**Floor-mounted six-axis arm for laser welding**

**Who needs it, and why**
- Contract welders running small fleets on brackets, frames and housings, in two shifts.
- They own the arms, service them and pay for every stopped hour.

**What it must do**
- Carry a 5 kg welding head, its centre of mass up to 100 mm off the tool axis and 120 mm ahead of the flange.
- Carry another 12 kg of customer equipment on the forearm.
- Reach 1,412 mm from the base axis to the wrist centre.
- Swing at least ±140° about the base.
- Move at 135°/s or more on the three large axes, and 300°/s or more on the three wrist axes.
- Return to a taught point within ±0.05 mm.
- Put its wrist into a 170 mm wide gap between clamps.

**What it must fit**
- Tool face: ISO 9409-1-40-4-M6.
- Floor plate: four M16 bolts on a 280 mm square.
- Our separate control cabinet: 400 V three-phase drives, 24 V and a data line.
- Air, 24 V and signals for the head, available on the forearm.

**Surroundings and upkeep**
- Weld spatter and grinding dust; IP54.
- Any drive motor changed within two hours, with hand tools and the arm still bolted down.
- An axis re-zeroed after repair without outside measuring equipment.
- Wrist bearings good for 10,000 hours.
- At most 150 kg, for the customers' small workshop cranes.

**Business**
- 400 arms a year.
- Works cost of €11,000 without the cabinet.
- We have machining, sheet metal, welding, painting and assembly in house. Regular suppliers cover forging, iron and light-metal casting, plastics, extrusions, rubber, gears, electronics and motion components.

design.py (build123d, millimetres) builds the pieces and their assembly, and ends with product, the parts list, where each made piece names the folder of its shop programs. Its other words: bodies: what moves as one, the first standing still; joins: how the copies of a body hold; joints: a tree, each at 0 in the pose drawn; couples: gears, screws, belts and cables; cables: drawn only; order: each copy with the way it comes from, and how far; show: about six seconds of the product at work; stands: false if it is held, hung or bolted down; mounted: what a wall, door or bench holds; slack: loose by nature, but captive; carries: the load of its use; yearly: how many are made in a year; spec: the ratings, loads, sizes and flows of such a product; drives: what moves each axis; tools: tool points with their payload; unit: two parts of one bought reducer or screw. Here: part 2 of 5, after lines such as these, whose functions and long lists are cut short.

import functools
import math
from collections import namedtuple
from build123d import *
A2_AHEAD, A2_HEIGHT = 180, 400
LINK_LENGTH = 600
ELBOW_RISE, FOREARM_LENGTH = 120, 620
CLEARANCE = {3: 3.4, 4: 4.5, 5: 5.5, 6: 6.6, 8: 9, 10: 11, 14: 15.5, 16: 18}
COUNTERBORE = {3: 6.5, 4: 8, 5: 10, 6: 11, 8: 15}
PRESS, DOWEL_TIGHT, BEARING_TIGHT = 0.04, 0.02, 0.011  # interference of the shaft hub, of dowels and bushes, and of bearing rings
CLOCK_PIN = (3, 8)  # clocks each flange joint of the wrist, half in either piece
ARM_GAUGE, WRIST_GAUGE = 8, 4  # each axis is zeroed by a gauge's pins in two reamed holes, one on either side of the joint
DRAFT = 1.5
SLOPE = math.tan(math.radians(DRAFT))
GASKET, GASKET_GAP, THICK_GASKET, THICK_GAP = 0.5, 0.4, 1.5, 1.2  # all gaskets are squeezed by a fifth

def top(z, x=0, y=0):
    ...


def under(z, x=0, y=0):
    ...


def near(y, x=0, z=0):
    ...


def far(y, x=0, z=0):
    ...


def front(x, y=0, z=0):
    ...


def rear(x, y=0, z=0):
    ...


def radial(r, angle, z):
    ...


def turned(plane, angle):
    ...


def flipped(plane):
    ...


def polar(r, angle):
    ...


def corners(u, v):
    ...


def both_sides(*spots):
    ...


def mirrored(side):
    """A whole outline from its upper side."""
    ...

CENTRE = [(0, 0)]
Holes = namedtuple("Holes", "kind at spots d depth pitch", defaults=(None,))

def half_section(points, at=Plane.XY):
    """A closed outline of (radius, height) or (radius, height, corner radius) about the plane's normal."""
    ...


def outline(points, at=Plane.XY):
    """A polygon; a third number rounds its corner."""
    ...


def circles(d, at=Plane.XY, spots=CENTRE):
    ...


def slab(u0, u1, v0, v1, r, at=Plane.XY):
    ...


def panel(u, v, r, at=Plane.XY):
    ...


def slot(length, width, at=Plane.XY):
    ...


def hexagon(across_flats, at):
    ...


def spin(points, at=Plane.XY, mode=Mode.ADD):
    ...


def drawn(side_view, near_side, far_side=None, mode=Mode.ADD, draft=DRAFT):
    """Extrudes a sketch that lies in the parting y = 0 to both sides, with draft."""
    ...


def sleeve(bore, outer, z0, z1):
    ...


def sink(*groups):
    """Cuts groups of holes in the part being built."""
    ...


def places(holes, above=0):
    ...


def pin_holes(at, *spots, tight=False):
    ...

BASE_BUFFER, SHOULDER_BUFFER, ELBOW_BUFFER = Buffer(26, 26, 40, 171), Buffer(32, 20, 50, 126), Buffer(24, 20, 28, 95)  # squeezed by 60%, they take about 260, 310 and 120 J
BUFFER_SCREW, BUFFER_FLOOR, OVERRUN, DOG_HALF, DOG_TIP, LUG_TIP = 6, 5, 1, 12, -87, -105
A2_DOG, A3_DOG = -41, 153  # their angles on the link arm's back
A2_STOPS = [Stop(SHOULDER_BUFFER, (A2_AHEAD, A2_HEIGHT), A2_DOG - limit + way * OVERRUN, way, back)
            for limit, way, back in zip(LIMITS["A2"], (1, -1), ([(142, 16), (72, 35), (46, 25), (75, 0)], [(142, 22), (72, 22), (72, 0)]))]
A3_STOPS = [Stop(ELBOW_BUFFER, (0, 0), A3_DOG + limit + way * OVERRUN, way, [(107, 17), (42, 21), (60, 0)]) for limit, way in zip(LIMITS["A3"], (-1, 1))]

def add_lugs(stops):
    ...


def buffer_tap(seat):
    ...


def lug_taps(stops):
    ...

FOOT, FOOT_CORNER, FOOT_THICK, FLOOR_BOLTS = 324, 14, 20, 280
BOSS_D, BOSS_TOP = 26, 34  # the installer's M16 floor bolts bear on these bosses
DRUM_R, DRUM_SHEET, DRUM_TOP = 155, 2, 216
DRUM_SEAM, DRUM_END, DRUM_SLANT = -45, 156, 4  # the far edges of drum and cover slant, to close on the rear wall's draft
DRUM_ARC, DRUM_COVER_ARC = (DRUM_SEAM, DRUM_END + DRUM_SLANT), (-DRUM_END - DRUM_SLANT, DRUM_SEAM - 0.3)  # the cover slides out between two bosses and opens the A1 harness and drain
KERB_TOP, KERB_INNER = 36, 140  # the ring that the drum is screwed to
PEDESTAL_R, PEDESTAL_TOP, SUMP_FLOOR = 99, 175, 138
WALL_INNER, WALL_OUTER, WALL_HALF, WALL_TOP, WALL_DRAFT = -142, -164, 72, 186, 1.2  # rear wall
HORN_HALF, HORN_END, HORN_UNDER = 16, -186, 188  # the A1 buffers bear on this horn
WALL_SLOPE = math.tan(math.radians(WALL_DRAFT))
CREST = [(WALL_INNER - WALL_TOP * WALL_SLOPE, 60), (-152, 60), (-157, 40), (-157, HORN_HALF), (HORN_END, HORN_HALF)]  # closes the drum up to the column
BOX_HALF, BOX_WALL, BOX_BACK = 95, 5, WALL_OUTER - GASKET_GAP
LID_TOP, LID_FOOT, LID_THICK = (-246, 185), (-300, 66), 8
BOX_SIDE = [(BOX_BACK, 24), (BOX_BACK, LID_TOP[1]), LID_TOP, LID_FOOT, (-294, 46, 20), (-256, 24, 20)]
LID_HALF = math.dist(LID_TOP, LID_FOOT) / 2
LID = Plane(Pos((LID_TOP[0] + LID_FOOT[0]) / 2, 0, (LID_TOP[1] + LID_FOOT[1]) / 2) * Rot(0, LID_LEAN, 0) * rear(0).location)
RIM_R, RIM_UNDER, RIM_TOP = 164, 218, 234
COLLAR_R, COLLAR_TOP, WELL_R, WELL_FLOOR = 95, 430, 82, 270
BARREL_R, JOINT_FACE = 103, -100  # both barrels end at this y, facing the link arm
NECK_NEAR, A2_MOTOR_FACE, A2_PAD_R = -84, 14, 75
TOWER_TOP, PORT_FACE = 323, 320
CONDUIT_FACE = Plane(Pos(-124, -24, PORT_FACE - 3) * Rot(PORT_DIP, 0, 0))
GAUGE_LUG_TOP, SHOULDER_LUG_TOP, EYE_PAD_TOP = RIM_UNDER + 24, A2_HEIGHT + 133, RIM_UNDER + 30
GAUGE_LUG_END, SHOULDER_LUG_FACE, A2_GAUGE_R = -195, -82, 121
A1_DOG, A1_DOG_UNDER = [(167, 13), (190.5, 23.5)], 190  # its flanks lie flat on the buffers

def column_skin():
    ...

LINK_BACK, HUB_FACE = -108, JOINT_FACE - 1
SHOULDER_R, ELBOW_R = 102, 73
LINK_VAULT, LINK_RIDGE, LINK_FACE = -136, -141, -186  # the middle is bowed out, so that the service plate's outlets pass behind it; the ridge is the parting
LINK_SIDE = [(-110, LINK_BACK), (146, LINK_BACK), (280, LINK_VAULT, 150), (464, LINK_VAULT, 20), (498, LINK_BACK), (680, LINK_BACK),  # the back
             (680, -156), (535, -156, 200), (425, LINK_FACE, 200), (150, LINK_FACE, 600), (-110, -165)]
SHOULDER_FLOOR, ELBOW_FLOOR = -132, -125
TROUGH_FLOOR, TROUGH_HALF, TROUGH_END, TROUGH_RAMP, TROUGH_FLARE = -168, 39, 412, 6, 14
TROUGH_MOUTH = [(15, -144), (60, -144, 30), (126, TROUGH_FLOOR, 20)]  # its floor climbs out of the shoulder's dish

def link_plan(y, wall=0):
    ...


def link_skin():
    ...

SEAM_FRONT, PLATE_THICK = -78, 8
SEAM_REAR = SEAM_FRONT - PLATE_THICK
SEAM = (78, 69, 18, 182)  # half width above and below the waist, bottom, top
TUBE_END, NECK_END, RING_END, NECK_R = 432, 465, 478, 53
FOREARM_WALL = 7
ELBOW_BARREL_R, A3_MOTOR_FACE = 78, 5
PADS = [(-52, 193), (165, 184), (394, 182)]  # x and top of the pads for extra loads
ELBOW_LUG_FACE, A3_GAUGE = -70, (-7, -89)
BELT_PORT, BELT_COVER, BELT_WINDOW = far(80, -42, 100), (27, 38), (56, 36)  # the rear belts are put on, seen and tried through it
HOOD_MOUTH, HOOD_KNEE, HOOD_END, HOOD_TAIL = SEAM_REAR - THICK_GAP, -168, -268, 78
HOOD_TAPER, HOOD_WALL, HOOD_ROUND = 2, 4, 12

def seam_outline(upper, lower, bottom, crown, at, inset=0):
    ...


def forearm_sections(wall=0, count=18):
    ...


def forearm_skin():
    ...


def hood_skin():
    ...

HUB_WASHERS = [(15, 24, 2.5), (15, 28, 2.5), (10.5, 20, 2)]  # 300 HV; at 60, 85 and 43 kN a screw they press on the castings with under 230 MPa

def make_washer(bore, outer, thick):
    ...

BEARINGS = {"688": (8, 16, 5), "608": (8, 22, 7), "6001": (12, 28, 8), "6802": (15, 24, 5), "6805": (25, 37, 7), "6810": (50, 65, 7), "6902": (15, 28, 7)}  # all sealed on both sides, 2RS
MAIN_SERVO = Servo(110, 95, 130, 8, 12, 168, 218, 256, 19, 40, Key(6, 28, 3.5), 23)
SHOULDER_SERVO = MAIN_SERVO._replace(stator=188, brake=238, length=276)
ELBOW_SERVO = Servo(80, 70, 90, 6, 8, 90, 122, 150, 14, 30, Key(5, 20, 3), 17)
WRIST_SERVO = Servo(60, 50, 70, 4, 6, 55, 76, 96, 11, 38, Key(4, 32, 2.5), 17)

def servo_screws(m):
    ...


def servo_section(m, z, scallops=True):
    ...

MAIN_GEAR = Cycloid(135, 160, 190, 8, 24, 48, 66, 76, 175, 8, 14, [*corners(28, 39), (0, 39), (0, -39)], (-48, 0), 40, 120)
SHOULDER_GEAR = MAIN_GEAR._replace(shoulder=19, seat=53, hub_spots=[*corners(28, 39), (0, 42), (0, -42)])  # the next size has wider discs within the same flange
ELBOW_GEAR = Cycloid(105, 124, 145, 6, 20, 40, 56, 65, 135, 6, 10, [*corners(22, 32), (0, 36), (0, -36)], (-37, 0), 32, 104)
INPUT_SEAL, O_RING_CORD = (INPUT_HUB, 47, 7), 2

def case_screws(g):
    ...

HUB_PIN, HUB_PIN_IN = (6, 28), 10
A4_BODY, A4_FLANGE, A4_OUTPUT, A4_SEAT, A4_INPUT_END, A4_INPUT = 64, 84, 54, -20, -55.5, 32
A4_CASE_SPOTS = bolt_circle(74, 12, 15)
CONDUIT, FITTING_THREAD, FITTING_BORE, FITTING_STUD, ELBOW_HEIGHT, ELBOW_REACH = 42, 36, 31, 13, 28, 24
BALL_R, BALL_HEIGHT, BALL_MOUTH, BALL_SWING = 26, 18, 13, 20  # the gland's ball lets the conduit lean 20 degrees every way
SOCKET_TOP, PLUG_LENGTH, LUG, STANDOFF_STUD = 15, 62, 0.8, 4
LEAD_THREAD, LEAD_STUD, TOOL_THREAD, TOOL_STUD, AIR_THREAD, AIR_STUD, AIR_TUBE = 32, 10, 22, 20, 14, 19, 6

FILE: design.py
def make_conduit_gland():
    r, lip = BALL_R + 2.5, BALL_HEIGHT + 6
    with BuildPart() as gland:
        spin([(FITTING_BORE / 2, -FITTING_STUD), (FITTING_THREAD / 2, -FITTING_STUD), (FITTING_THREAD / 2, 0), (r, 0, 4), (r, lip, 2), (FITTING_BORE / 2, lip)])
        with BuildPart(mode=Mode.SUBTRACT):
            with Locations((0, 0, BALL_HEIGHT)):
                Sphere(BALL_R + 0.1)
            split(bisect_by=top(2.5))
    return gland.part


def make_gland_ball():
    with BuildPart() as ball:
        Sphere(BALL_R)
        spin([(FITTING_BORE / 2 + 4, -7), (BALL_R + 1, -7), (BALL_R + 1, BALL_MOUTH), (CONDUIT / 2 + 0.3, BALL_MOUTH), (CONDUIT / 2 + 0.3, -3), (FITTING_BORE / 2 + 2, -3)], mode=Mode.INTERSECT)
    return ball.part


def socket_shell(thread, stud):
    r = thread / 2
    spin([(0, -stud), (r, -stud), (r, SOCKET_TOP), (r - 2, SOCKET_TOP), (r - 2, 5), (0.4 * r, 5), (0.4 * r, SOCKET_TOP - 2), (0, SOCKET_TOP - 2)])


def make_panel_socket(thread):
    with BuildPart() as socket:
        extrude(hexagon(thread + 4, top(0)), 4)
        socket_shell(thread, 5)
    return socket.part


def make_tool_socket():
    with BuildPart() as socket:
        extrude(panel(14, 14, 3), 4)
        extrude(circles(4, top(4), corners(11.3, 11.3)), 0.9, taper=30)  # heads of the flange's screws
        socket_shell(TOOL_THREAD, TOOL_STUD)
    return socket.part


def make_dust_cap():
    r = TOOL_THREAD / 2
    with BuildPart() as cap:
        spin([(r, 5), (r + 2.5, 5), (r + 2.5, 17, 1.5), (2.5, 17), (2.5, 19, 1), (0, 19), (0, SOCKET_TOP), (r, SOCKET_TOP)])
    return cap.part


def make_air_union():
    """A bulkhead union: each end has its own collet, seal and tube stop."""
    r, tube = AIR_THREAD / 2, AIR_TUBE / 2
    with BuildPart() as union:
        extrude(hexagon(AIR_THREAD + 3, top(0)), 5)
        spin([(0, -AIR_STUD), (r, -AIR_STUD), (r, 13, 1), (0, 13)])
        for end in (top(13), under(-AIR_STUD)):
            spin([(0, 0), (4, 0), (4, 1.5), (5.5, 1.5), (5.5, 3), (0, 3)], end)
            spin([(0, 3), (tube, 3), (tube, -13), (tube - 1, -13), (tube - 1, -17), (0, -17)], end, Mode.SUBTRACT)
    return union.part


def make_cable_plug(thread, length):
    r = thread / 2
    with BuildPart() as plug:
        spin([(r, 5), (r + 3.5, 5), (r + 3.5, 22), (r + 1, 23), (r + 1, length - 12), (r - 1, length), (0, length), (0, SOCKET_TOP), (r, SOCKET_TOP)])
        extrude(hexagon(thread + 3, top(length - 13)), 8)
    return plug.part


def make_lead_gland():
    r = LEAD_THREAD / 2
    with BuildPart() as gland:
        extrude(hexagon(LEAD_THREAD + 4, top(0)), 5)
        spin([(0, -LEAD_STUD), (r, -LEAD_STUD), (r, 0), (r + 1, 0), (r + 1, 20, 2), (0, 20)])
        extrude(circles(24), 20, both=True, mode=Mode.SUBTRACT)
    return gland.part


def make_standoff():
    with BuildPart() as standoff:
        extrude(hexagon(5.5, top(0)), STANDOFF)
        extrude(circles(3), -STANDOFF_STUD)
        extrude(circles(3, top(STANDOFF)), -6, mode=Mode.SUBTRACT)
    return standoff.part


def make_earth_lug():
    with BuildPart() as lug:
        extrude(circles(9), LUG)
        extrude(outline([(3, 0), (5.6, 0, 1), (5.6, 8), (5.6 - LUG, 8), (5.6 - LUG, LUG), (3, LUG)], near(0)), 2, both=True)
        spin(sleeve(2.4, 4, 7, 15), top(0, 6.8))
        extrude(circles(5.3), LUG, mode=Mode.SUBTRACT)
    return lug.part


# ---- Base frame, drum and connector box
def clear_holes(at, spots, screw, depth):
    return Holes("drill", at, spots, CLEARANCE[screw], depth + 1)


def case_taps(g, seat):
    return Holes("tap", seat, case_screws(g), g.screw, 2 * g.screw + 2)


def motor_seat(m, face):
    """Pilot bore, seal seat and threads for a main motor."""
    return [Holes("seat", face, CENTRE, m.pilot, 4), Holes("seat", face.offset(-4), CENTRE, INPUT_SEAL[1], SEAL_DEPTH - 4), Holes("tap", face, servo_screws(m), m.screw, 2 * m.screw + 2)]


def oil_way(tap, depth):
    return Holes("drill", tap.at, tap.spots, 7.5, depth)


def hose_seat(side, z, r, way):
    """The foot of a hose holder, to one side of the rear; x runs along its hose."""
    u, v = polar(r, 180 + way * HOSE_ANGLE)
    return Plane((u, v, z), (-way * v, way * u, 0), side(0).z_dir)


SEAL_DEPTH, CORED_HOLE, OIL_PLUG = 18, 38, 10
ARM_HOSE, COLUMN_HOSE, HOSE_ANGLE, HOSE_HEIGHT, HOSE_FOOT = 34, 28, 35, 30, 5  # both ends of each A1 hose are clamped, to the base's floor and under the column
HOSE_HOLDER, HOSE_SCREWS = (26, -3), both_sides((18.5, 0))  # its length, and where the hose ends in it
FLOOR_HOSE_SEATS, COLUMN_HOSE_SEATS = ([hose_seat(side, z, r, way) for way in (1, -1)] for side, z, r in ((top, FOOT_THICK + 1, 125), (under, RIM_UNDER, 121)))
FLOOR_HOSE_TAPS = [Holes("tap", flipped(seat.offset(-15)), HOSE_SCREWS, 5, 17) for seat in FLOOR_HOSE_SEATS]
COLUMN_HOSE_TAPS = [Holes("tap", seat, HOSE_SCREWS, 5, 13) for seat in COLUMN_HOSE_SEATS]
A1_OUTPUT = top(PEDESTAL_TOP + MAIN_GEAR.seat)
A1_PILOT = Holes("seat", top(PEDESTAL_TOP), CENTRE, MAIN_GEAR.body, 20)
A1_CASE_TAPS = case_taps(MAIN_GEAR, top(PEDESTAL_TOP))
A1_BUFFER_Z = 201
A1_BUFFER_TAPS = [buffer_tap(Plane((-BASE_BUFFER.r, way * (HORN_HALF - (A1_BUFFER_Z - WALL_TOP) * WALL_SLOPE), A1_BUFFER_Z), (1, 0, 0), (0, way, WALL_SLOPE))) for way in (1, -1)]
A1_GAUGE = (-177, 6)
BASE_GAUGE = Holes("ream", top(DRUM_TOP, *A1_GAUGE), CENTRE, ARM_GAUGE, 8)  # in line with the column's at A1 = 0
FLOOR_SEATS = Holes("flat", top(BOSS_TOP + 3), corners(FLOOR_BOLTS / 2, FLOOR_BOLTS / 2), BOSS_D + 2, 3)
FLOOR_HOLES = clear_holes(under(0), FLOOR_SEATS.spots, 16, BOSS_TOP + 3)
FLOOR_PINS = Holes("ream", under(0), [(0, 146), (0, -146)], 10, 12)
DRAINS = clear_holes(under(6), corners(*polar(122, 58)), 8, FOOT_THICK)
WALL_WINDOW = Holes("pocket", rear(WALL_OUTER, 0, 72), CENTRE, 56, 28)
BOX_TAPS = Holes("tap", rear(WALL_OUTER), both_sides((58, 96), (58, 156)), 6, 14)
EARTH_SPOTS = both_sides((52, 130))  # of the box and of the base frame
BASE_EARTH_TAP = Holes("tap", rear(WALL_OUTER), EARTH_SPOTS[1:], 5, 10)
DRUM_SCREW_Z, DRUM_SCREW_ANGLES = 28, (-37, 0, 74, 148, -148, -100, -53)
DRUM_TAPS = [Holes("tap", radial(DRUM_R - DRUM_SHEET, a, DRUM_SCREW_Z), CENTRE, 4, 8) for a in DRUM_SCREW_ANGLES]
A1_DRAIN = Holes("tap", radial(PEDESTAL_R + 1, -90, SUMP_FLOOR + 9), CENTRE, OIL_PLUG, 11, 1)
A1_DRAIN_WAY = oil_way(A1_DRAIN, 28)


def foot_outline(z):
    a, b = FOOT / 2, FOOT / 2 - FOOT_CORNER
    return outline([(a, b), (b, a), (-b, a), (-a, b), (-a, -b), (-b, -a), (b, -a), (a, -b)], top(z))


def base_body(stock=0):
    """The frame without the room under its sump; stock stands on the faces that are milled."""
    kerb, rise = DRUM_R - DRUM_SHEET, PEDESTAL_TOP - FOOT_THICK
    with BuildPart() as frame:
        extrude(foot_outline(0), FOOT_THICK, taper=DRAFT)
        extrude(circles(BOSS_D, top(FOOT_THICK), FLOOR_SEATS.spots), BOSS_TOP + stock - FOOT_THICK, taper=DRAFT)
        fillet(frame.edges().filter_by(GeomType.CIRCLE).group_by(Axis.Z)[0], 2)
        spin([(0, 10), (kerb, 10), (kerb, FOOT_THICK), (kerb - 0.4, KERB_TOP, 2), (KERB_INNER + 0.4, KERB_TOP, 2), (KERB_INNER, FOOT_THICK + 1, 4), (PEDESTAL_R + rise * SLOPE, FOOT_THICK + 1, 8),
              (PEDESTAL_R, PEDESTAL_TOP + stock), (77, PEDESTAL_TOP + stock), (75.5, SUMP_FLOOR, 4), (0, SUMP_FLOOR)])
        with BuildPart():
            extrude(slab(WALL_OUTER - 5.7, WALL_INNER, -WALL_HALF - 4, WALL_HALF + 4, 6, top(0)), WALL_TOP, taper=WALL_DRAFT)
            extrude(outline(mirrored(CREST), top(WALL_TOP)), DRUM_TOP + stock - WALL_TOP, taper=WALL_DRAFT)
            if not stock:
                extrude(panel(FOOT, HORN_UNDER, 0, rear(WALL_OUTER)), 30, mode=Mode.SUBTRACT)
    return frame.part


BASE_ROOM = [(0, -45), (128, -45), (132, -3), (131, 6, 3), (89, 6, 6), (86, SUMP_FLOOR - 11, 10), (0, SUMP_FLOOR - 11)]


def make_base_frame():
    with BuildPart() as frame:
        add(base_body())
        spin(BASE_ROOM, mode=Mode.SUBTRACT)
        sink(A1_PILOT, A1_CASE_TAPS, *A1_BUFFER_TAPS, BASE_GAUGE, FLOOR_HOLES, FLOOR_PINS, DRAINS, *FLOOR_HOSE_TAPS, WALL_WINDOW, BOX_TAPS, BASE_EARTH_TAP, *DRUM_TAPS, A1_DRAIN, A1_DRAIN_WAY)
    return frame.part


def drum_shell(start, end):
    way, inner = math.copysign(1, start + end), DRUM_R - DRUM_SHEET
    run, height = math.radians(DRUM_SLANT) * (inner + DRUM_SHEET / 2), DRUM_TOP - FOOT_THICK
    with BuildPart() as shell:
        revolve(half_section(sleeve(2 * inner, 2 * DRUM_R, FOOT_THICK, DRUM_TOP), Plane(Rot(0, 0, start))), Axis.Z, end - start)
        edge = radial(inner, way * (DRUM_END + DRUM_SLANT / 2), FOOT_THICK + height / 2)
        extrude(outline([(-way * run, -height), (way * run, height), (way * run, -height)], edge), 5, both=True, mode=Mode.SUBTRACT)
        sink(*[clear_holes(tap.at.offset(3), CENTRE, 4, 3) for tap in DRUM_TAPS])
    return shell.part


def make_drum():
    return drum_shell(*DRUM_ARC)


def make_drum_cover():
    return drum_shell(*DRUM_COVER_ARC)


RIM_SEAL = (298, 318, 2.5)  # oiled felt under the column; it wipes the top of drum and rear wall


def make_rim_seal():
    return make_washer(*RIM_SEAL)


BOX_BACK_WALL, BOX_LEDGE, BOX_MOUTH = 9.5, 13, (76, 49)
LID_TAPS = Holes("tap", LID, [*corners(85, 57), (0, 57), (0, -57)], 4, 9)
BOX_HOLES = clear_holes(front(BOX_BACK), BOX_TAPS.spots, 6, BOX_BACK_WALL)
SCREEN_Z, SCREEN_POSTS, SCREEN_HEIGHT = 110, both_sides((46, 0)), 28  # the screen rail: its level, its posts, and its leads' distance from the wall
SCREEN_CLIPS = [(-35 + 10 * k, d) for k, d in enumerate((8, 8, 8, 8, 5, 8, 8, 5))]  # y and bore: six power leads and two brake leads
BLOCK, BLOCK_Z, BLOCK_PITCH, BLOCK_SCREWS = (18, 22, 20), 140, 22, [(0, 15), (0, -15)]  # distribution blocks for +24 V, 0 V and earth
BLOCK_WAYS = [(u, v) for u in (4, -4) for v in (-7.5, -2.5, 2.5, 7.5)]
SCREEN_TAPS = Holes("tap", front(BOX_BACK, 0, SCREEN_Z), SCREEN_POSTS, 4, BOX_BACK_WALL + 2)
BLOCK_TAPS = Holes("tap", front(BOX_BACK, 0, BLOCK_Z), [(k * BLOCK_PITCH, v) for k in (-1, 0, 1) for _, v in BLOCK_SCREWS], 3, BOX_BACK_WALL + 1)
BOX_SEATS = Holes("flat", rear(BOX_BACK - BOX_BACK_WALL), [*BOX_TAPS.spots, *[(u, SCREEN_Z) for u, _ in SCREEN_POSTS], EARTH_SPOTS[0]], 13, 1.5)
EARTH_TAP = Holes("tap", front(BOX_BACK), EARTH_SPOTS[1:], 5, BOX_BACK_WALL + 2)
EARTH_WINDOW = Holes("drill", front(BOX_BACK), EARTH_SPOTS[:1], 22, BOX_BACK_WALL + 1)  # the base frame's terminal stands in it
LID_EARTH_TAP = Holes("tap", top(LID_THICK), [(-58, -26)], 5, LID_THICK + 2)
LID_HOLES = clear_holes(top(LID_THICK), LID_TAPS.spots, 4, LID_THICK)
POWER_ENTRY = Holes("tap", top(LID_THICK), [(-58, 24)], 32, LID_THICK + 3, 1.5)
DATA_ENTRY = Holes("tap", top(LID_THICK), [(58, -26)], 20, LID_THICK + 3, 1.5)
AIR_ENTRY = Holes("tap", top(LID_THICK), [(58, 24)], AIR_THREAD, LID_THICK + 2, 1)
BOARD, BOARD_THICK, BOARD_HOLES, STANDOFF = (80, 88), 1.6, corners(35, 39), 10
BOARD_JACKS = [*[(u, v) for v in (32, -32) for u in (-25, 0, 25)], (34, 0)]  # six resolvers, and the line to the controller
STANDOFF_TAPS = Holes("tap", under(0), BOARD_HOLES, 3, STANDOFF_STUD + 1)  # blind, so that the lid stays tight


def box_body(stock=False):
    (x0, z0), (x1, z1), (x2, z2), (x3, z3) = [p[:2] for p in BOX_SIDE[:4]]
    with BuildPart() as box:
        drawn(outline([(x0 + 6, z0), (x1 + 6, z1), (x2 - 6, z2), (x3 - 2, z3 + 8), *BOX_SIDE[4:]], near(0)), BOX_HALF)
        for side in (0, -1):
            fillet(box.faces().sort_by(Axis.Y)[side].edges(), 2)
        if not stock:
            split(bisect_by=rear(BOX_BACK))
            split(bisect_by=flipped(LID))
    return box.part


def box_room(prints=0):
    inner = BOX_BACK - BOX_BACK_WALL
    with BuildPart() as room:
        extrude(outline([(inner, 31, 4), (inner, 178, 4), (-235, 178, 4), (-285.8, 66, 6), (-283, 50, 10), (-253, 31, 14)], near(0)), BOX_HALF - BOX_WALL, both=True)
        fillet(room.edges().filter_by(Plane.XZ), 3)
        extrude(slab(-BOX_MOUTH[0], BOX_MOUTH[0], -BOX_MOUTH[1], BOX_MOUTH[1], 8, LID.offset(-BOX_LEDGE - 2)), BOX_LEDGE + 3 + prints)
        extrude(circles(WALL_WINDOW.d, front(inner - 1, 0, WALL_WINDOW.at.origin.Z)), BOX_BACK_WALL + 2 + prints)
    return room.part


def make_connector_box():
    with BuildPart() as box:
        add(box_body())
        add(box_room(), mode=Mode.SUBTRACT)
        sink(LID_TAPS, BOX_HOLES, BOX_SEATS, EARTH_TAP, EARTH_WINDOW, SCREEN_TAPS, BLOCK_TAPS)
    return box.part


def lid_outline():
    return slab(1 - BOX_HALF, BOX_HALF - 1, 2 - LID_HALF, LID_HALF - 2, 5)


def make_box_lid():
    with BuildPart() as lid:
        extrude(lid_outline(), LID_THICK)
        sink(LID_HOLES, POWER_ENTRY, DATA_ENTRY, AIR_ENTRY, LID_EARTH_TAP, STANDOFF_TAPS)
    return lid.part


def make_lid_gasket():
    with BuildPart() as gasket:
        extrude(lid_outline(), GASKET)
        extrude(slab(-BOX_MOUTH[0], BOX_MOUTH[0], -BOX_MOUTH[1], BOX_MOUTH[1], 8), GASKET, mode=Mode.SUBTRACT)
        sink(clear_holes(top(GASKET), LID_TAPS.spots, 4, GASKET))
    return gasket.part


def make_box_gasket():
    with BuildPart() as gasket:
        extrude(slab(-68, 68, 28, 181, 5), GASKET)
        sink(clear_holes(top(GASKET), BOX_TAPS.spots, 6, GASKET), WALL_WINDOW._replace(at=top(GASKET, 0, WALL_WINDOW.at.origin.Z)), EARTH_WINDOW._replace(at=top(GASKET), spots=BASE_EARTH_TAP.spots))
    return gasket.part


ARM_LEADS_Y, COLUMN_LEADS_Y, ARM_BUNDLE, COLUMN_BUNDLE = -11.5, 15, 28, 21  # where the two bundles pass the rear wall, and their diameters


def make_harness_grommet():
    r = WALL_WINDOW.d / 2
    with BuildPart() as grommet:
        spin([(0, 0), (r, 0), *[point for z in (-2, -7) for point in ((r, z), (r + 0.4, z), (r, z - 3))], (r, -12), (0, -12)])  # two barbed ribs
        for y, d in ((ARM_LEADS_Y, ARM_BUNDLE), (COLUMN_LEADS_Y, COLUMN_BUNDLE)):
            extrude(circles(d, spots=[(-y, 0)]), -12, mode=Mode.SUBTRACT)
    return grommet.part


def make_screen_rail():
    """Its posts stand on bare metal; each spring clip grips a lead, a power lead on its bared screen."""
    bar = SCREEN_HEIGHT - 5
    with BuildPart() as rail:
        extrude(circles(10, spots=SCREEN_POSTS), bar)
        extrude(panel(SCREEN_POSTS[0][0], 4, 0, top(bar)), -3)
        for y, d in SCREEN_CLIPS:
            extrude(outline([(-d / 2 - 0.6, bar), (d / 2 + 0.6, bar), *[(way * (d / 2 + 0.6), SCREEN_HEIGHT + d / 2 + 0.6, d / 2) for way in (1, -1)]], near(0, -y)), 4, both=True)
            extrude(circles(d, near(0, -y, SCREEN_HEIGHT)), 4, both=True, mode=Mode.SUBTRACT)
        extrude(circles(CLEARANCE[4], spots=SCREEN_POSTS), bar, mode=Mode.SUBTRACT)
    return rail.part


def make_distribution_block():
    wide, long, high = BLOCK
    with BuildPart() as block:
        extrude(panel(wide / 2, long / 2, 1), high)
        extrude(panel(5, BLOCK_SCREWS[0][1] + 4, 3), 3)
        extrude(circles(CLEARANCE[3], spots=BLOCK_SCREWS), 3, mode=Mode.SUBTRACT)
        extrude(circles(3.4, top(high), BLOCK_WAYS), -8, mode=Mode.SUBTRACT)
    return block.part


def make_hose_holder(hose, bundle):
    """The hose comes in along -x and is locked by a rib; behind it a slit insert grips the leads."""
    half = HOSE_HOLDER[0] / 2
    with BuildPart() as holder:
        extrude(slot(2 * HOSE_SCREWS[0][0] + 12, 16), HOSE_FOOT)
        extrude(panel(half, 6, 0), HOSE_HEIGHT)
        extrude(circles(hose + 6, front(0, 0, HOSE_HEIGHT)), half, both=True)
        bore = [(bundle / 2 + 2, -half), (bundle / 2, 2 - half), (bundle / 2, HOSE_HOLDER[1]), (hose / 2, HOSE_HOLDER[1]), (hose / 2, 4), (hose / 2 - 1.5, 4), (hose / 2 - 1.5, 5.2), (hose / 2, 5.2), (hose / 2, half)]
        spin([(0, -half), *bore, (0, half)], front(0, 0, HOSE_HEIGHT), Mode.SUBTRACT)
        extrude(circles(CLEARANCE[5], spots=HOSE_SCREWS), HOSE_FOOT, mode=Mode.SUBTRACT)
    return holder.part


def make_resolver_board():
    with BuildPart() as board:
        extrude(slab(-BOARD[0] / 2, BOARD[0] / 2, -BOARD[1] / 2, BOARD[1] / 2, 0), BOARD_THICK)
        extrude(circles(3.2, spots=BOARD_HOLES), BOARD_THICK, mode=Mode.SUBTRACT)
    return board.part


def buffer_holes(b):
    return [Holes("flat", top(b.length), CENTRE, COUNTERBORE[BUFFER_SCREW], b.length - BUFFER_FLOOR), clear_holes(top(BUFFER_FLOOR), CENTRE, BUFFER_SCREW, BUFFER_FLOOR)]


def buffer_block(b):
    with BuildPart() as block:
        extrude(panel(b.wide / 2, b.thick / 2, 0), b.length)
        sink(*buffer_holes(b))
    return block.part


def make_base_buffer():
    return buffer_block(BASE_BUFFER)


def make_shoulder_buffer():
    return buffer_block(SHOULDER_BUFFER)


def make_elbow_buffer():
    return buffer_block(ELBOW_BUFFER)


# ---- Column
HUB_RECESS, HUB_GRIP = 3, {14: 26, 10: 19}
OUTPUT_FACE = HUB_FACE - HUB_RECESS


def gear_pocket(g, x=0, z=0):
    """Room for the flange, pilot bore and threads for a reducer's case, in a barrel."""
    seat = near(OUTPUT_FACE + g.seat, x, z)
    return [Holes("pocket", near(JOINT_FACE, x, z), CENTRE, g.flange + 2, OUTPUT_FACE + g.seat - JOINT_FACE), Holes("seat", seat, CENTRE, g.body, g.tail - g.seat + 2), case_taps(g, seat)]

def gear_room(g, floor):
    """The oil chamber as cast, about the joint's axis; heights run toward the link arm."""
    seat = -OUTPUT_FACE - g.seat + 3
    return [(0, floor), (g.body / 2 - 5, floor, 4), (g.body / 2 - 3.5, seat), (g.flange / 2 - 3.5, seat, 3), (g.flange / 2 - 2, 7 - JOINT_FACE), (0, 7 - JOINT_FACE)]


def barrel_face(r, x=0, z=0):
    """The barrel is faced between the lugs, clear of the link arm's hub."""
    return Holes("pocket", near(LUG_TIP, x, z), CENTRE, 2 * r + 4, JOINT_FACE - LUG_TIP)


A1_HUB = Holes("seat", under(RIM_UNDER), CENTRE, MAIN_GEAR.output, A1_OUTPUT.origin.Z - RIM_UNDER)
A1_HUB_HOLES = clear_holes(flipped(A1_OUTPUT), MAIN_GEAR.hub_spots, 14, WELL_FLOOR - A1_OUTPUT.origin.Z + 3)
A1_HUB_SEATS = Holes("flat", top(WELL_FLOOR), MAIN_GEAR.hub_spots, HUB_WASHERS[0][1] + 1, WELL_FLOOR - A1_OUTPUT.origin.Z - HUB_GRIP[14] + HUB_WASHERS[0][2])
A1_HUB_PIN = Holes("ream", flipped(A1_OUTPUT), [MAIN_GEAR.pin], HUB_PIN[0] - DOWEL_TIGHT, 20)
A1_FILLER = Holes("tap", Plane(radial(103, 24, 263).location * Rot(-16, 0, 0)), CENTRE, OIL_PLUG, 13, 1)  # opens into the top of the air chamber
A1_FILLER_WAY = oil_way(A1_FILLER, 28)
WELL_DRAIN_FACES = Holes("flat", far(96, 0, WELL_FLOOR), both_sides((41, 0)), 12, 11)  # spot faces
WELL_DRAINS = Holes("drill", WELL_DRAIN_FACES.at.offset(-WELL_DRAIN_FACES.depth), WELL_DRAIN_FACES.spots, 8, 18)  # lead out from 1 under the floor of the gutter round the A1 motor
COLUMN_GAUGES = [Holes("ream", under(RIM_UNDER, *A1_GAUGE), CENTRE, ARM_GAUGE, GAUGE_LUG_TOP - RIM_UNDER + 1),
                 Holes("ream", near(SHOULDER_LUG_FACE, A2_AHEAD, A2_HEIGHT + A2_GAUGE_R), CENTRE, ARM_GAUGE, 1 - SHOULDER_LUG_FACE)]
# Three eyebolts DIN 580 M10 lift the folded arm
EYE_TAPS = [Holes("tap", top(z, x, y), CENTRE, 10, depth) for x, y, z, depth in ((-182, -18, GAUGE_LUG_TOP - 1, 26), (A2_AHEAD - 26, -40, SHOULDER_LUG_TOP - 2, 20), (0, 135, EYE_PAD_TOP, 20))]
EYE_SEATS = [Holes("flat", tap.at.offset(3), CENTRE, 26, 3) for tap in EYE_TAPS]
A1_MOTOR_SEAT = motor_seat(MAIN_SERVO, top(WELL_FLOOR))
A2_GEAR_POCKET = gear_pocket(SHOULDER_GEAR, A2_AHEAD, A2_HEIGHT)
A2_BARREL_FACE = barrel_face(BARREL_R, A2_AHEAD, A2_HEIGHT)
A2_BUFFER_TAPS = lug_taps(A2_STOPS)
A2_MOTOR_SEAT = motor_seat(SHOULDER_SERVO, far(A2_MOTOR_FACE, A2_AHEAD, A2_HEIGHT))
A2_SUMP = 10
A2_OIL_TAPS = Holes("tap", A2_MOTOR_SEAT[0].at, [(0, 64), (0, -64)], OIL_PLUG, A2_MOTOR_FACE + A2_SUMP + 2, 1)
CONDUIT_PORT = Holes("tap", CONDUIT_FACE, CENTRE, FITTING_THREAD, 17, 1.5)
LEAD_PORT = Holes("tap", top(PORT_FACE), [(-123, 22)], LEAD_THREAD, 17, 1.5)
PORT_SEATS = [Holes("flat", port.at.offset(5), port.spots, d, 5) for port, d in ((CONDUIT_PORT, 45), (LEAD_PORT, 43))]
NECK_HOLLOW = [(125, 244, 14), (190, 290, 5), (132, 297, 100), (93, 336, 6)]  # leaves a wall of 10 round the A2 reducer's pocket
# A1 takes 0.4 l of oil, which just wets this chamber's floor, 20 above the reducer's upper bearing. Over it stand 0.12 l of air, and a breather closes the filler
AIR_CHAMBER, CHAMBER_FLOOR, CHAMBER_ROOF = [(10, 14), (32, 14, 8), (48, 20, 12), (62, 46, 6), (73, 46, 6), (85, 15, 40)], 230, 260


def column_rooms(prints=0):
    """The motor's well with the gearbox's air chamber, the way for the harness up the tower, and the hollow of the neck."""
    with BuildPart() as well:
        floor, hub, roof = WELL_FLOOR + (3 if prints else 0), A1_HUB.d / 2 - 4, A1_OUTPUT.origin.Z - 3
        spin([(0, RIM_UNDER - 1 - prints), (hub, RIM_UNDER - 1 - prints), (hub, roof, 3), (CORED_HOLE / 2, roof), (CORED_HOLE / 2, floor), (WELL_R - 6, floor),
              (WELL_R - 6, WELL_FLOOR - 3, 2.5), (WELL_R, WELL_FLOOR - 3, 2.5), (WELL_R, 480 + prints), (0, 480 + prints)])
        with BuildPart() as chamber:
            extrude(outline(mirrored(AIR_CHAMBER), top(CHAMBER_FLOOR)), CHAMBER_ROOF - CHAMBER_FLOOR)
            fillet(chamber.edges().filter_by(Plane.XY), 3)
            spin([(0, 0), (INPUT_SEAL[1] / 2 + 7, 0, 4), (INPUT_SEAL[1] / 2 + 8, 20), (0, 20)], top(WELL_FLOOR - SEAL_DEPTH - 5), Mode.SUBTRACT)  # wall round the seal's seat
    with BuildPart() as way:
        extrude(slab(-144, -104, -42, 39, 16, top(RIM_UNDER - 1 - prints)), TOWER_TOP - 13 - RIM_UNDER + prints)
        split(bisect_by=flipped(CONDUIT_FACE.offset(-11)))
        fillet(way.edges().filter_by_position(Axis.Z, PORT_FACE - 30, PORT_FACE), 3)
    with BuildPart() as hollow:
        drawn(outline([(93, RIM_UNDER - 5 - prints), (125, RIM_UNDER - 5 - prints), *NECK_HOLLOW], near(-36)), 36)
        fillet(hollow.faces().filter_by(Plane.XZ).edges(), 4)
    return [well.part, way.part, hollow.part]


def column_body():
    with BuildPart() as column:
        add(column_skin())
        spin(gear_room(SHOULDER_GEAR, A2_SUMP), near(0, A2_AHEAD, A2_HEIGHT), Mode.SUBTRACT)
    return column.part


A2_INPUT_HOLE = Holes("pocket", A2_MOTOR_SEAT[0].at.offset(-SEAL_DEPTH), CENTRE, CORED_HOLE, A2_MOTOR_FACE + A2_SUMP - SEAL_DEPTH + 1)


def make_column():
    with BuildPart() as column:
        add(column_body())
        add(column_rooms(), mode=Mode.SUBTRACT)
        extrude(outline(mirrored(A1_DOG), under(RIM_UNDER)), RIM_UNDER - A1_DOG_UNDER)
        sink(A1_HUB, A1_HUB_HOLES, A1_HUB_SEATS, A1_HUB_PIN, *A1_MOTOR_SEAT, A1_FILLER, A1_FILLER_WAY, WELL_DRAIN_FACES, WELL_DRAINS, *COLUMN_HOSE_TAPS, *COLUMN_GAUGES, *EYE_SEATS, *EYE_TAPS)
        sink(A2_BARREL_FACE, *A2_GEAR_POCKET, *A2_MOTOR_SEAT, A2_INPUT_HOLE, A2_OIL_TAPS, *A2_BUFFER_TAPS, *PORT_SEATS, CONDUIT_PORT, LEAD_PORT)
    return column.part


def make_motor_gasket():
    with BuildPart() as gasket:
        extrude(servo_section(MAIN_SERVO, 0, False), GASKET_GAP)
        extrude(circles(MAIN_SERVO.pilot + 0.5), GASKET_GAP, mode=Mode.SUBTRACT)
    return gasket.part


def make_breather():
    r = OIL_PLUG / 2
    with BuildPart() as breather:
        spin([(0, -8), (r - 0.4, -8), (r, -7.6), (r, 10), (6, 10), (6, 15, 1.5), (0, 15)])
        extrude(hexagon(11, top(4)), 5)
        extrude(circles(4, top(-8)), 20, mode=Mode.SUBTRACT)  # up to the valve under the cap
    return breather.part


BRACKET_SHEET, BRACKET_WIDTH, BRACKET_BEND, BRACKET_LIP = 3, 18, 3, 38
SIDE_BRACKET, CAP_BRACKET = 112, (36, 34)  # height; foot and height
BRACKET_EDGE, TIE_HOLE = 10, 9
SIDE_TIE, CAP_TIE = front(SIDE_BRACKET, 0, BRACKET_LIP - BRACKET_EDGE), top(CAP_BRACKET[1], CAP_BRACKET[0] - BRACKET_SHEET + BRACKET_LIP - BRACKET_EDGE)


def make_side_bracket():
    t, r = BRACKET_SHEET, BRACKET_BEND
    with BuildPart() as bracket:
        extrude(outline([(0, 0), (SIDE_BRACKET, 0, r + t), (SIDE_BRACKET, BRACKET_LIP), (SIDE_BRACKET - t, BRACKET_LIP), (SIDE_BRACKET - t, t, r), (0, t)], near(0)), BRACKET_WIDTH / 2, both=True)
        sink(clear_holes(top(t), SIDE_BRACKET_HOLES, 4, t), Holes("flat", SIDE_TIE, CENTRE, TIE_HOLE, t))
    return bracket.part


def make_cap_bracket():
    t, r, (foot, high) = BRACKET_SHEET, BRACKET_BEND, CAP_BRACKET
    end = foot - t + BRACKET_LIP
    with BuildPart() as bracket:
        extrude(outline([(0, 0), (foot, 0, r + t), (foot, high - t, r), (end, high - t), (end, high), (foot - t, high, r + t), (foot - t, t, r), (0, t)], near(0)), BRACKET_WIDTH / 2, both=True)
        sink(clear_holes(top(t), CAP_BRACKET_HOLES, 4, t), Holes("flat", CAP_TIE, CENTRE, TIE_HOLE, t))
    return bracket.part


def make_grommet():
    r, t = TIE_HOLE / 2, BRACKET_SHEET
    with BuildPart() as grommet:
        spin([(3, 1.5), (r + 2, 1.5, 1), (r + 2, 0), (r, 0), (r, -t), (r + 2, -t), (r + 2, -t - 1.5, 1), (3, -t - 1.5)])
    return grommet.part


SIDE_BRACKET_HOLES, CAP_BRACKET_HOLES = [(48, 0), (88, 0)], [(7, 0), (21, 0)]

# ---- Link arm and conduit holder
LINK_HOLLOW, LINK_WALLS = (62, 526), (6, 8, 11)  # a closed box between the hubs: its ends, and the walls at back, trough and sides
CORE_HOLES, CORE_HOLE_D = [(x, 0) for x in (165, 310, 435)], 32  # in the back wall
STRAPS, STRAP_WIDTH, STRAP_SCREWS = (155, 243, 370), 24, 31
HOLDER, HOLDER_HALF, HOLDER_SHEET = (132, 408), 35.5, 2
SLEEVE, SLEEVE_BORE, SLEEVE_R = (135, 385), CONDUIT / 2, CONDUIT / 2 + 2.8
SLEEVE_Y = TROUGH_FLOOR - HOLDER_SHEET - SLEEVE_BORE
SLEEVE_RIBS, SLEEVE_RIB = [x + step for x in STRAPS[::2] for step in (-10, 0, 10)], (1.2, 2)  # width and height; they lock in every second groove of the conduit
HUBS = [(0, SHOULDER_GEAR, SHOULDER_FLOOR), (LINK_LENGTH, ELBOW_GEAR, ELBOW_FLOOR)]
LINK_PILOTS = [Holes("seat", far(HUB_FACE, x), CENTRE, g.output, HUB_RECESS) for x, g, _ in HUBS]
LINK_HOLES = [clear_holes(far(OUTPUT_FACE, x), g.hub_spots, g.hub_screw, OUTPUT_FACE - floor) for x, g, floor in HUBS]
LINK_PINS = [Holes("ream", far(OUTPUT_FACE, x), [g.pin], HUB_PIN[0] - DOWEL_TIGHT, OUTPUT_FACE - floor + 1) for x, g, floor in HUBS]
LINK_SEATS = [Holes("flat", near(floor - 4, x), g.hub_spots, washer + 1, OUTPUT_FACE - HUB_GRIP[g.hub_screw] + thick - floor + 4) for (x, g, floor), (_, washer, thick) in zip(HUBS, HUB_WASHERS[1:])]
LINK_GAUGES = Holes("ream", far(LINK_BACK), [(A2_GAUGE_R, 0), (LINK_LENGTH + A3_GAUGE[1], A3_GAUGE[0])], ARM_GAUGE, 12)  # in line with the lugs' holes at A2 = -90 and A3 = 90
LINK_DRAINS = clear_holes(near(TROUGH_FLOOR), [(x, z) for x in (200, 390) for z in (22, -22)], 8, 50)  # under the conduit plate; they also take the fixture's screws
STRAP_TAPS = Holes("tap", near(TROUGH_FLOOR), [(x, side * STRAP_SCREWS) for x in STRAPS for side in (1, -1)], 4, 11)


def link_room(prints=0):
    (back, web, side), (start, end) = LINK_WALLS, LINK_HOLLOW
    floor = [(start, LINK_BACK - back, 6), *[(x, y - back, 20) for x, y, *_ in LINK_SIDE[1:4]], (492, -126, 20), (end, -126, 6)]  # follows the bow, and passes under the gauge hole
    roof = [(end, -151, 6), (492, TROUGH_FLOOR + web, 40), (start, TROUGH_FLOOR + web, 6)]
    with BuildPart() as room:
        extrude(link_plan(LINK_BACK, side), LINK_BACK - LINK_FACE)
        extrude(panel(TROUGH_MOUTH[-1][0] + back, 52, 20, near(LINK_BACK)), LINK_BACK - LINK_FACE, mode=Mode.SUBTRACT)  # it forks round the trough's mouth
        extrude(outline(floor + roof), SHOULDER_R, both=True, mode=Mode.INTERSECT)
        fillet(room.edges().filter_by(Axis.Z, reverse=True), 4)
        extrude(circles(70, near(LINK_BACK), [polar(SHOULDER_BUFFER.r, A2_DOG)]), 22, taper=20, mode=Mode.SUBTRACT)  # boss behind the A2 dog
        extrude(circles(CORE_HOLE_D, far(LINK_VAULT - back - 1), CORE_HOLES), LINK_BACK - LINK_VAULT + back + 1 + prints, taper=2)
    return room.part


def make_link_arm():
    with BuildPart() as link:
        add(link_skin())
        add(link_room(), mode=Mode.SUBTRACT)
        sink(*LINK_PILOTS, *LINK_HOLES, *LINK_PINS, *LINK_SEATS, LINK_GAUGES, LINK_DRAINS, STRAP_TAPS)
    return link.part


def make_conduit_plate():
    with BuildPart() as plate:
        extrude(slab(*HOLDER, -HOLDER_HALF, HOLDER_HALF, 6), HOLDER_SHEET)
        sink(clear_holes(top(HOLDER_SHEET), STRAP_TAPS.spots, 4, HOLDER_SHEET))
    return plate.part


STRAP_FOOT = 4
SHUT_OFF = 3  # lean of the edges along which the halves of a mould shut on each other
APRON = [(9, 43), (69, 25, 26), (81, 4, 26), (82, -28), (79, -28), (78, 3, 23), (67, 22.5, 23), (9, 40)]  # across the link arm: outside, then inside


def saddle(r, x, crown=0, lean=SHUT_OFF):
    """An arch of radius r over the conduit, with legs that spread to the plate."""
    slope = math.tan(math.radians(lean))
    side = [(r + SLEEVE_BORE * slope, 0), (r - r * slope, SLEEVE_BORE + r + crown, r - 1)]
    return outline([*side, *[(-p[0], *p[1:]) for p in side[::-1]]], front(x))


def make_conduit_strap():
    with BuildPart() as strap:
        extrude(saddle(SLEEVE_R + 3, 0, 2, DRAFT), STRAP_WIDTH, both=True)
        extrude(slab(-40, 40, -40, 40, 0), STRAP_FOOT)
        extrude(slab(-STRAP_WIDTH / 2, STRAP_WIDTH / 2, -HOLDER_HALF, HOLDER_HALF, 4), 60, taper=1, mode=Mode.INTERSECT)
        extrude(saddle(SLEEVE_R, 0), STRAP_WIDTH, both=True, mode=Mode.SUBTRACT)
        sink(clear_holes(top(STRAP_FOOT), [(0, STRAP_SCREWS), (0, -STRAP_SCREWS)], 4, STRAP_FOOT))
    return strap.part


def apron_part(section):
    with BuildPart() as apron:
        extrude(outline(section, front(SLEEVE[0])), SLEEVE[1] - SLEEVE[0])
        extrude(outline([(268, 0), (272, 90), (333, 90), (337, 49, 28), (358, 27), (358, 0)], top(-30)), 80, taper=SHUT_OFF, mode=Mode.INTERSECT)
    return apron.part


UNDER_APRON = [*APRON[4:], (9, -28)]


def sleeve_room(spare=0):
    wide, high = SLEEVE_RIB
    with BuildPart() as room:
        extrude(saddle(SLEEVE_BORE, SLEEVE[0] - spare), SLEEVE[1] - SLEEVE[0] + 2 * spare)
        for x in SLEEVE_RIBS:
            extrude(slab(x - wide / 2, x + wide / 2, -SLEEVE_R, SLEEVE_R, 0), 2 * SLEEVE_R, taper=-0.6, mode=Mode.SUBTRACT)
        extrude(saddle(SLEEVE_BORE - high, SLEEVE[0]), SLEEVE[1] - SLEEVE[0])
    return room.part


def make_conduit_sleeve():
    """The conduit runs through it unbroken, locked by its ribs; its apron guards the link arm's edge."""
    with BuildPart() as shell:
        extrude(saddle(SLEEVE_R, SLEEVE[0]), SLEEVE[1] - SLEEVE[0])
        extrude(slab(*SLEEVE, -40, 40, 0), 60, taper=1, mode=Mode.INTERSECT)
        extrude(circles(6, top(SLEEVE_BORE + SLEEVE_R - 1.5, STRAPS[1]), both_sides((STRAP_WIDTH / 2 + 2.4, 0))), 4, taper=3)  # pips that locate it in the middle strap
        add(apron_part([*APRON[:4], UNDER_APRON[-1]]))
        add(apron_part(UNDER_APRON), mode=Mode.SUBTRACT)
        add(sleeve_room(), mode=Mode.SUBTRACT)
    return shell.part


# ---- Forearm
A3_GEAR_POCKET = gear_pocket(ELBOW_GEAR)
A3_MOTOR_SEAT = motor_seat(ELBOW_SERVO, far(A3_MOTOR_FACE))
A3_SUMP = 16
A3_SPOT_FACE = Holes("pocket", far(A3_MOTOR_FACE + 55), CENTRE, 108, 55)
A3_INPUT_HOLE = Holes("pocket", far(A3_MOTOR_FACE - SEAL_DEPTH), CENTRE, CORED_HOLE, A3_MOTOR_FACE + A3_SUMP - SEAL_DEPTH + 1)
A3_OIL_TAPS = Holes("tap", far(A3_MOTOR_FACE), [(-48, 0), (0, 48)], OIL_PLUG, A3_MOTOR_FACE + A3_SUMP + 2, 1)
A3_BARREL_FACE = barrel_face(ELBOW_BARREL_R)
A3_BUFFER_TAPS = lug_taps(A3_STOPS)
FOREARM_GAUGE = Holes("ream", near(ELBOW_LUG_FACE), [A3_GAUGE], ARM_GAUGE, 1 - ELBOW_LUG_FACE)
FIXTURE_HOLES = clear_holes(far(A3_MOTOR_FACE + 3), [polar(69, a) for a in (-22.5, 22.5, 67.5, 112.5, 157.5, 180)], 6, 76)  # for the milling fixture's screws; the reducer's flange covers them
SIDE_MOTOR = (33, 58.8)  # y and z of the A4 motor; the A5 motor is its mirror image
RIB_FACE, RIB_THICK = -45, 12  # carries the outer shaft's bearing
RIB_SPOT_FACE = Holes("pocket", rear(RIB_FACE - 2, 0, ELBOW_RISE), CENTRE, 50, 2)
RIB_SEAT = Holes("seat", rear(RIB_FACE, 0, ELBOW_RISE), CENTRE, BEARINGS["6805"][1] - BEARING_TIGHT, BEARINGS["6805"][2] + 0.5)  # the shaft sets this bearing's depth
RIB_HOLE = Holes("pocket", RIB_SEAT.at.offset(-RIB_SEAT.depth), CENTRE, 33, RIB_THICK - RIB_SEAT.depth + 1)
RIB_RELIEFS = [Holes("pocket", rear(RIB_FACE - depth, way * SIDE_MOTOR[0], SIDE_MOTOR[1]), CENTRE, d, depth) for way, d, depth in ((1, 35, 17), (-1, 17, 4))]  # room for the A4 motor's pulley and the A5 motor's shaft
PLATE_TAPS = Holes("tap", rear(SEAM_FRONT), [*both_sides((66, 100), (40, 169)), (0, 27)], 5, 11)
PLATE_PIN = (5, 14)
PLATE_PINS = Holes("ream", rear(SEAM_FRONT), both_sides((67, 135)), PLATE_PIN[0] - DOWEL_TIGHT, 8)
A4_PILOT = Holes("seat", front(TUBE_END, 0, ELBOW_RISE), CENTRE, A4_BODY, 24)
A4_CASE_TAPS = Holes("tap", A4_PILOT.at, A4_CASE_SPOTS, 3, 12)
NECK_CLOCK = (47, 0)
NECK_PIN = pin_holes(A4_PILOT.at, NECK_CLOCK, tight=True)
BELT_COVER_TAPS = Holes("tap", BELT_PORT, corners(21, 32), 4, 9)
PAD_TAPS = [Holes("tap", top(height, x), [(0, 12), (0, -12)], 6, 9) for x, height in PADS]


@functools.cache
def forearm_room(prints=0):
    with BuildPart() as room:
        loft(forearm_sections(FOREARM_WALL))
        split(bisect_by=front(SEAM_FRONT + 16))
        split(bisect_by=rear(TUBE_END - 20))
        spin([(0, -70), (60, -70), (61, 0), (66, 12), (66, 40), (80, 48), (80, 100), (0, 100)], near(0), Mode.SUBTRACT)  # wall round the elbow's oil chamber
        extrude(outline([(-56, 38, 16), (56, 38, 16), (59, 161, 20), (-59, 161, 20)], front(SEAM_FRONT - 1 - prints)), 19 + prints)
        extrude(slab(-27, 27, 0, 200, 0, front(RIB_FACE - 2)), RIB_THICK + 2, mode=Mode.SUBTRACT)
        extrude(circles(A4_BODY - 6, front(TUBE_END - 21, 0, ELBOW_RISE)), 22 + prints)
    return room.part


@functools.cache
def forearm_body():
    with BuildPart() as forearm:
        add(forearm_skin())
        add_lugs(A3_STOPS)
        spin(gear_room(ELBOW_GEAR, A3_SUMP), near(0), Mode.SUBTRACT)
    return forearm.part


BELT_WINDOW_DEPTH = 40


def belt_window(at):
    return slot(*BELT_WINDOW, turned(at, 90))


def make_forearm():
    with BuildPart() as forearm:
        add(forearm_body())
        add(forearm_room(), mode=Mode.SUBTRACT)
        extrude(belt_window(BELT_PORT), -BELT_WINDOW_DEPTH, mode=Mode.SUBTRACT)
        sink(A3_BARREL_FACE, *A3_GEAR_POCKET, A3_SPOT_FACE, *A3_MOTOR_SEAT, A3_INPUT_HOLE, A3_OIL_TAPS, *A3_BUFFER_TAPS, FOREARM_GAUGE, FIXTURE_HOLES)
        sink(RIB_SPOT_FACE, RIB_SEAT, RIB_HOLE, *RIB_RELIEFS, PLATE_TAPS, PLATE_PINS, A4_PILOT, A4_CASE_TAPS, NECK_PIN, *PAD_TAPS, BELT_COVER_TAPS)
    return forearm.part


def belt_cover_blank(thick):
    extrude(panel(*BELT_COVER, 6), thick)
    sink(clear_holes(top(thick), BELT_COVER_TAPS.spots, 4, thick))


def make_belt_cover():
    with BuildPart() as cover:
        belt_cover_blank(HATCH_SHEET)
    return cover.part


def make_belt_gasket():
    with BuildPart() as gasket:
        belt_cover_blank(GASKET)
        extrude(belt_window(Plane.XY), GASKET, mode=Mode.SUBTRACT)
    return gasket.part


# ---- Wrist motors' plate, bell and hood
REAR_SPAN, BELT_ANGLE = math.dist(SIDE_MOTOR, (0, ELBOW_RISE)), math.degrees(math.atan2(ELBOW_RISE - SIDE_MOTOR[1], SIDE_MOTOR[0]))
POSTS, POST_LENGTH, POST_FLATS = both_sides((46, 158), (40, 104)), 170, 10
BELL_LENGTH, BELL_BORE = 50, 30
PLATE_FRONT, PLATE_REAR = front(SEAM_FRONT), rear(SEAM_REAR)
PLATE_BEARING = Holes("seat", PLATE_FRONT, [(0, ELBOW_RISE)], BEARINGS["6802"][1] - BEARING_TIGHT, BEARINGS["6802"][2])
PLATE_WINDOWS = [Holes("pocket", PLATE_FRONT, [(0, ELBOW_RISE)], 21, PLATE_THICK + 0.5),
                 Holes("pocket", PLATE_FRONT, both_sides(SIDE_MOTOR), WRIST_SERVO.pilot + 1.5, PLATE_THICK + 0.5)]
BELT_SLACK = 4  # each side motor slides this far inward to take its belt, and is pulled back to its screws
BELL_PINS = pin_holes(PLATE_REAR, *both_sides((22, ELBOW_RISE)), tight=True)
PLATE_MOTOR_TAPS = [Holes("tap", front(SEAM_FRONT, y, z), servo_screws(WRIST_SERVO), 4, PLATE_THICK + 1.5) for y, z in (*both_sides(SIDE_MOTOR), (0, ELBOW_RISE))]
PLATE_HOLES = [clear_holes(PLATE_FRONT, PLATE_TAPS.spots + POSTS, 5, PLATE_THICK), Holes("ream", PLATE_FRONT, PLATE_PINS.spots[:1], PLATE_PIN[0], PLATE_THICK + 0.5)]
PIN_SLOT, PIN_SLOT_LENGTH = front(SEAM_FRONT, *PLATE_PINS.spots[1]), 7  # one pin places the plate; the other only clocks it, in a slot that points at the first
POST_SEATS = Holes("flat", PLATE_FRONT, POSTS, COUNTERBORE[5], 5.2)
PLATE_SEATS = Holes("flat", PLATE_REAR, PLATE_TAPS.spots, COUNTERBORE[5], 5.2)
# An idler on each rear belt's back tensions it. Its arm swings on a pin in the plate's front, and is clamped from the hood's side by a screw in a slot
IDLER_PIVOT, IDLER_CLAMP, IDLER_REACH = (44, 141), 22, 44  # y and z of the A4 belt's pin; from there to the clamp screw, and to the idler
IDLER_ARM_WIDTH, IDLER_ARM_THICK, IDLER_PIN_PLAY, IDLER_SCREW = 12, 4, 0.1, 4
IDLER_SWING, IDLER_MID_SWING, IDLER_SLOT_LENGTH = 11, 10, 8  # the arm's lean with its belt tensioned, and at the middle of the slot, which gives 5 degrees each way
IDLER_PINS = pin_holes(PLATE_FRONT, *both_sides(IDLER_PIVOT), tight=True)


def idler_arms(swing, reach=0):
    """Planes on the plate's front, at this reach along the A4 and the A5 belt's arm."""
    return [Plane(pin * Rot(0, 0, -90 - way * swing) * Pos(reach, 0)) for pin, way in zip(places(IDLER_PINS), (1, -1))]


IDLER_SLOTS = [turned(at, 90) for at in idler_arms(IDLER_MID_SWING, IDLER_CLAMP)]


def idler_slots():
    return [slot(IDLER_SLOT_LENGTH, CLEARANCE[IDLER_SCREW], at) for at in IDLER_SLOTS]


def motor_slots():
    d = PLATE_WINDOWS[1].d
    ways = [turned(front(SEAM_FRONT, *spot), angle) for spot, angle in zip(both_sides(SIDE_MOTOR), (180 - BELT_ANGLE, BELT_ANGLE))]
    return [slot(d + BELT_SLACK, d, Plane(way.location * Pos(BELT_SLACK / 2, 0))) for way in ways]


def pin_slot(stock=0):
    return slot(PIN_SLOT_LENGTH - 2 * stock, PLATE_PIN[0] - 2 * stock, PIN_SLOT)


def make_motor_plate():
    with BuildPart() as plate:
        extrude(seam_outline(*SEAM, PLATE_FRONT), -PLATE_THICK)
        for window in (*motor_slots(), *idler_slots(), pin_slot()):
            extrude(window, -PLATE_THICK, mode=Mode.SUBTRACT)
        sink(PLATE_BEARING, PLATE_WINDOWS[0], *PLATE_MOTOR_TAPS, *PLATE_HOLES, POST_SEATS, PLATE_SEATS, BELL_PINS, IDLER_PINS)
    return plate.part


IDLER_ARM_HOLES = [Holes("drill", top(IDLER_ARM_THICK), CENTRE, CLOCK_PIN[0] + IDLER_PIN_PLAY, IDLER_ARM_THICK + 1),
                   Holes("tap", top(IDLER_ARM_THICK), [(IDLER_CLAMP, 0), (IDLER_REACH, 0)], IDLER_SCREW, IDLER_ARM_THICK + 1.5)]


def idler_arm_outline():
    return slot(IDLER_REACH + IDLER_ARM_WIDTH, IDLER_ARM_WIDTH, top(0, IDLER_REACH / 2))


def make_idler_arm():
    with BuildPart() as arm:
        extrude(idler_arm_outline(), IDLER_ARM_THICK)
        sink(*IDLER_ARM_HOLES)
    return arm.part


BELL_HOLES = [Holes("seat", top(BELL_LENGTH), CENTRE, WRIST_SERVO.pilot, 4), Holes("pocket", top(BELL_LENGTH - 4), CENTRE, BELL_BORE, BELL_LENGTH - 3.5),
              clear_holes(top(BELL_LENGTH), servo_screws(WRIST_SERVO), 4, BELL_LENGTH)]
BELL_PIN_HOLES = pin_holes(under(0), *[(u, 0) for u, _ in BELL_PINS.spots])


def make_motor_bell():
    half = WRIST_SERVO.square / 2
    with BuildPart() as bell:
        extrude(slab(-half, half, -half, half, 0), BELL_LENGTH)
        sink(*BELL_HOLES, BELL_PIN_HOLES)
    return bell.part


POST_TAPS = [Holes("tap", at, CENTRE, 5, 12) for at in (under(0), top(POST_LENGTH))]


def make_hood_post():
    with BuildPart() as post:
        extrude(hexagon(POST_FLATS, top(0)), POST_LENGTH)
        sink(*POST_TAPS)
    return post.part


def hood_side(way, x, z):
    """A plane on the hood's near (-1) or far (1) side."""
    y = way * (SEAM[0] - (HOOD_MOUTH - x) * math.tan(math.radians(HOOD_TAPER)))
    return Plane(Pos(x, y, z) * Rot(0, 0, way * HOOD_TAPER) * (near if way < 0 else far)(0).location)


# Below A3 = 0 the outlets pass behind the link arm's bow, which leaves 50 over the block: room for the tool's angled plug and for its air tube
SERVICE = hood_side(-1, -170, 123)
SERVICE_SIZE, SERVICE_THICK, SERVICE_BLOCK = (78, 34), 5, 11
SERVICE_TAPS = Holes("tap", SERVICE, corners(68, 25), 4, 10)
SERVICE_PORTS = [Holes("tap", top(SERVICE_THICK), [(46, 1)], FITTING_THREAD, 8, 1.5), Holes("tap", top(SERVICE_BLOCK), [(-54, -3)], TOOL_THREAD, 14, 1.5),
                 Holes("tap", top(SERVICE_BLOCK), [(-20, 9)], AIR_THREAD, 13, 1)]
HOOD_WINDOWS = [Holes("flat", SERVICE, port.spots, port.d + 4, 12) for port in SERVICE_PORTS]
HOOD_LEAD_PORT = Holes("tap", hood_side(1, -125, 125), CENTRE, LEAD_THREAD, 11, 1.5)
HOOD_BELLY = Plane((HOOD_MOUTH, 0, SEAM[2]), (0, 1, -SLOPE), (-math.tan(math.radians(HOOD_TAPER)) / 2, -SLOPE, -1))
HOOD_DRAIN = Holes("tap", HOOD_BELLY, [(-47, -12)], 4, HOOD_WALL + 2)
POST_END = SEAM_REAR - POST_LENGTH
POST_FACES = Holes("flat", front(POST_END + 2), POSTS, 14, 2)  # cut with the rim: they set the gasket's squeeze
HOOD_HOLES = clear_holes(rear(HOOD_END), POSTS, 5, POST_END - HOOD_END)
HOOD_SEATS = Holes("flat", rear(HOOD_END), POSTS, COUNTERBORE[5], 5.5)
HOOD_SLANT = math.degrees(math.atan((HOOD_TAIL - SEAM[2]) / (HOOD_KNEE - HOOD_END) + math.tan(math.radians(HOOD_TAPER)) / 2))
HATCH = Plane(Pos(HOOD_KNEE, 0, SEAM[2] + 1.5) * Rot(0, HOOD_SLANT, 0) * under(-1, -57).location)
HATCH_SIZE, HATCH_SHEET = (44, 46), 2
HATCH_WINDOW = Holes("pocket", HATCH, CENTRE, 56, 8)
HATCH_TAPS = Holes("tap", HATCH, corners(37, 39), 4, 9)


def hood_body(stock=0):
    with BuildPart() as hood:
        add(hood_skin())
        extrude(slab(-HATCH_SIZE[0] - 6, HATCH_SIZE[0] + 6, -HATCH_SIZE[1] - 6, HATCH_SIZE[1] + 6, 12, HATCH.offset(-3)), 3 + stock, taper=61)  # pad under the hatch
    return hood.part
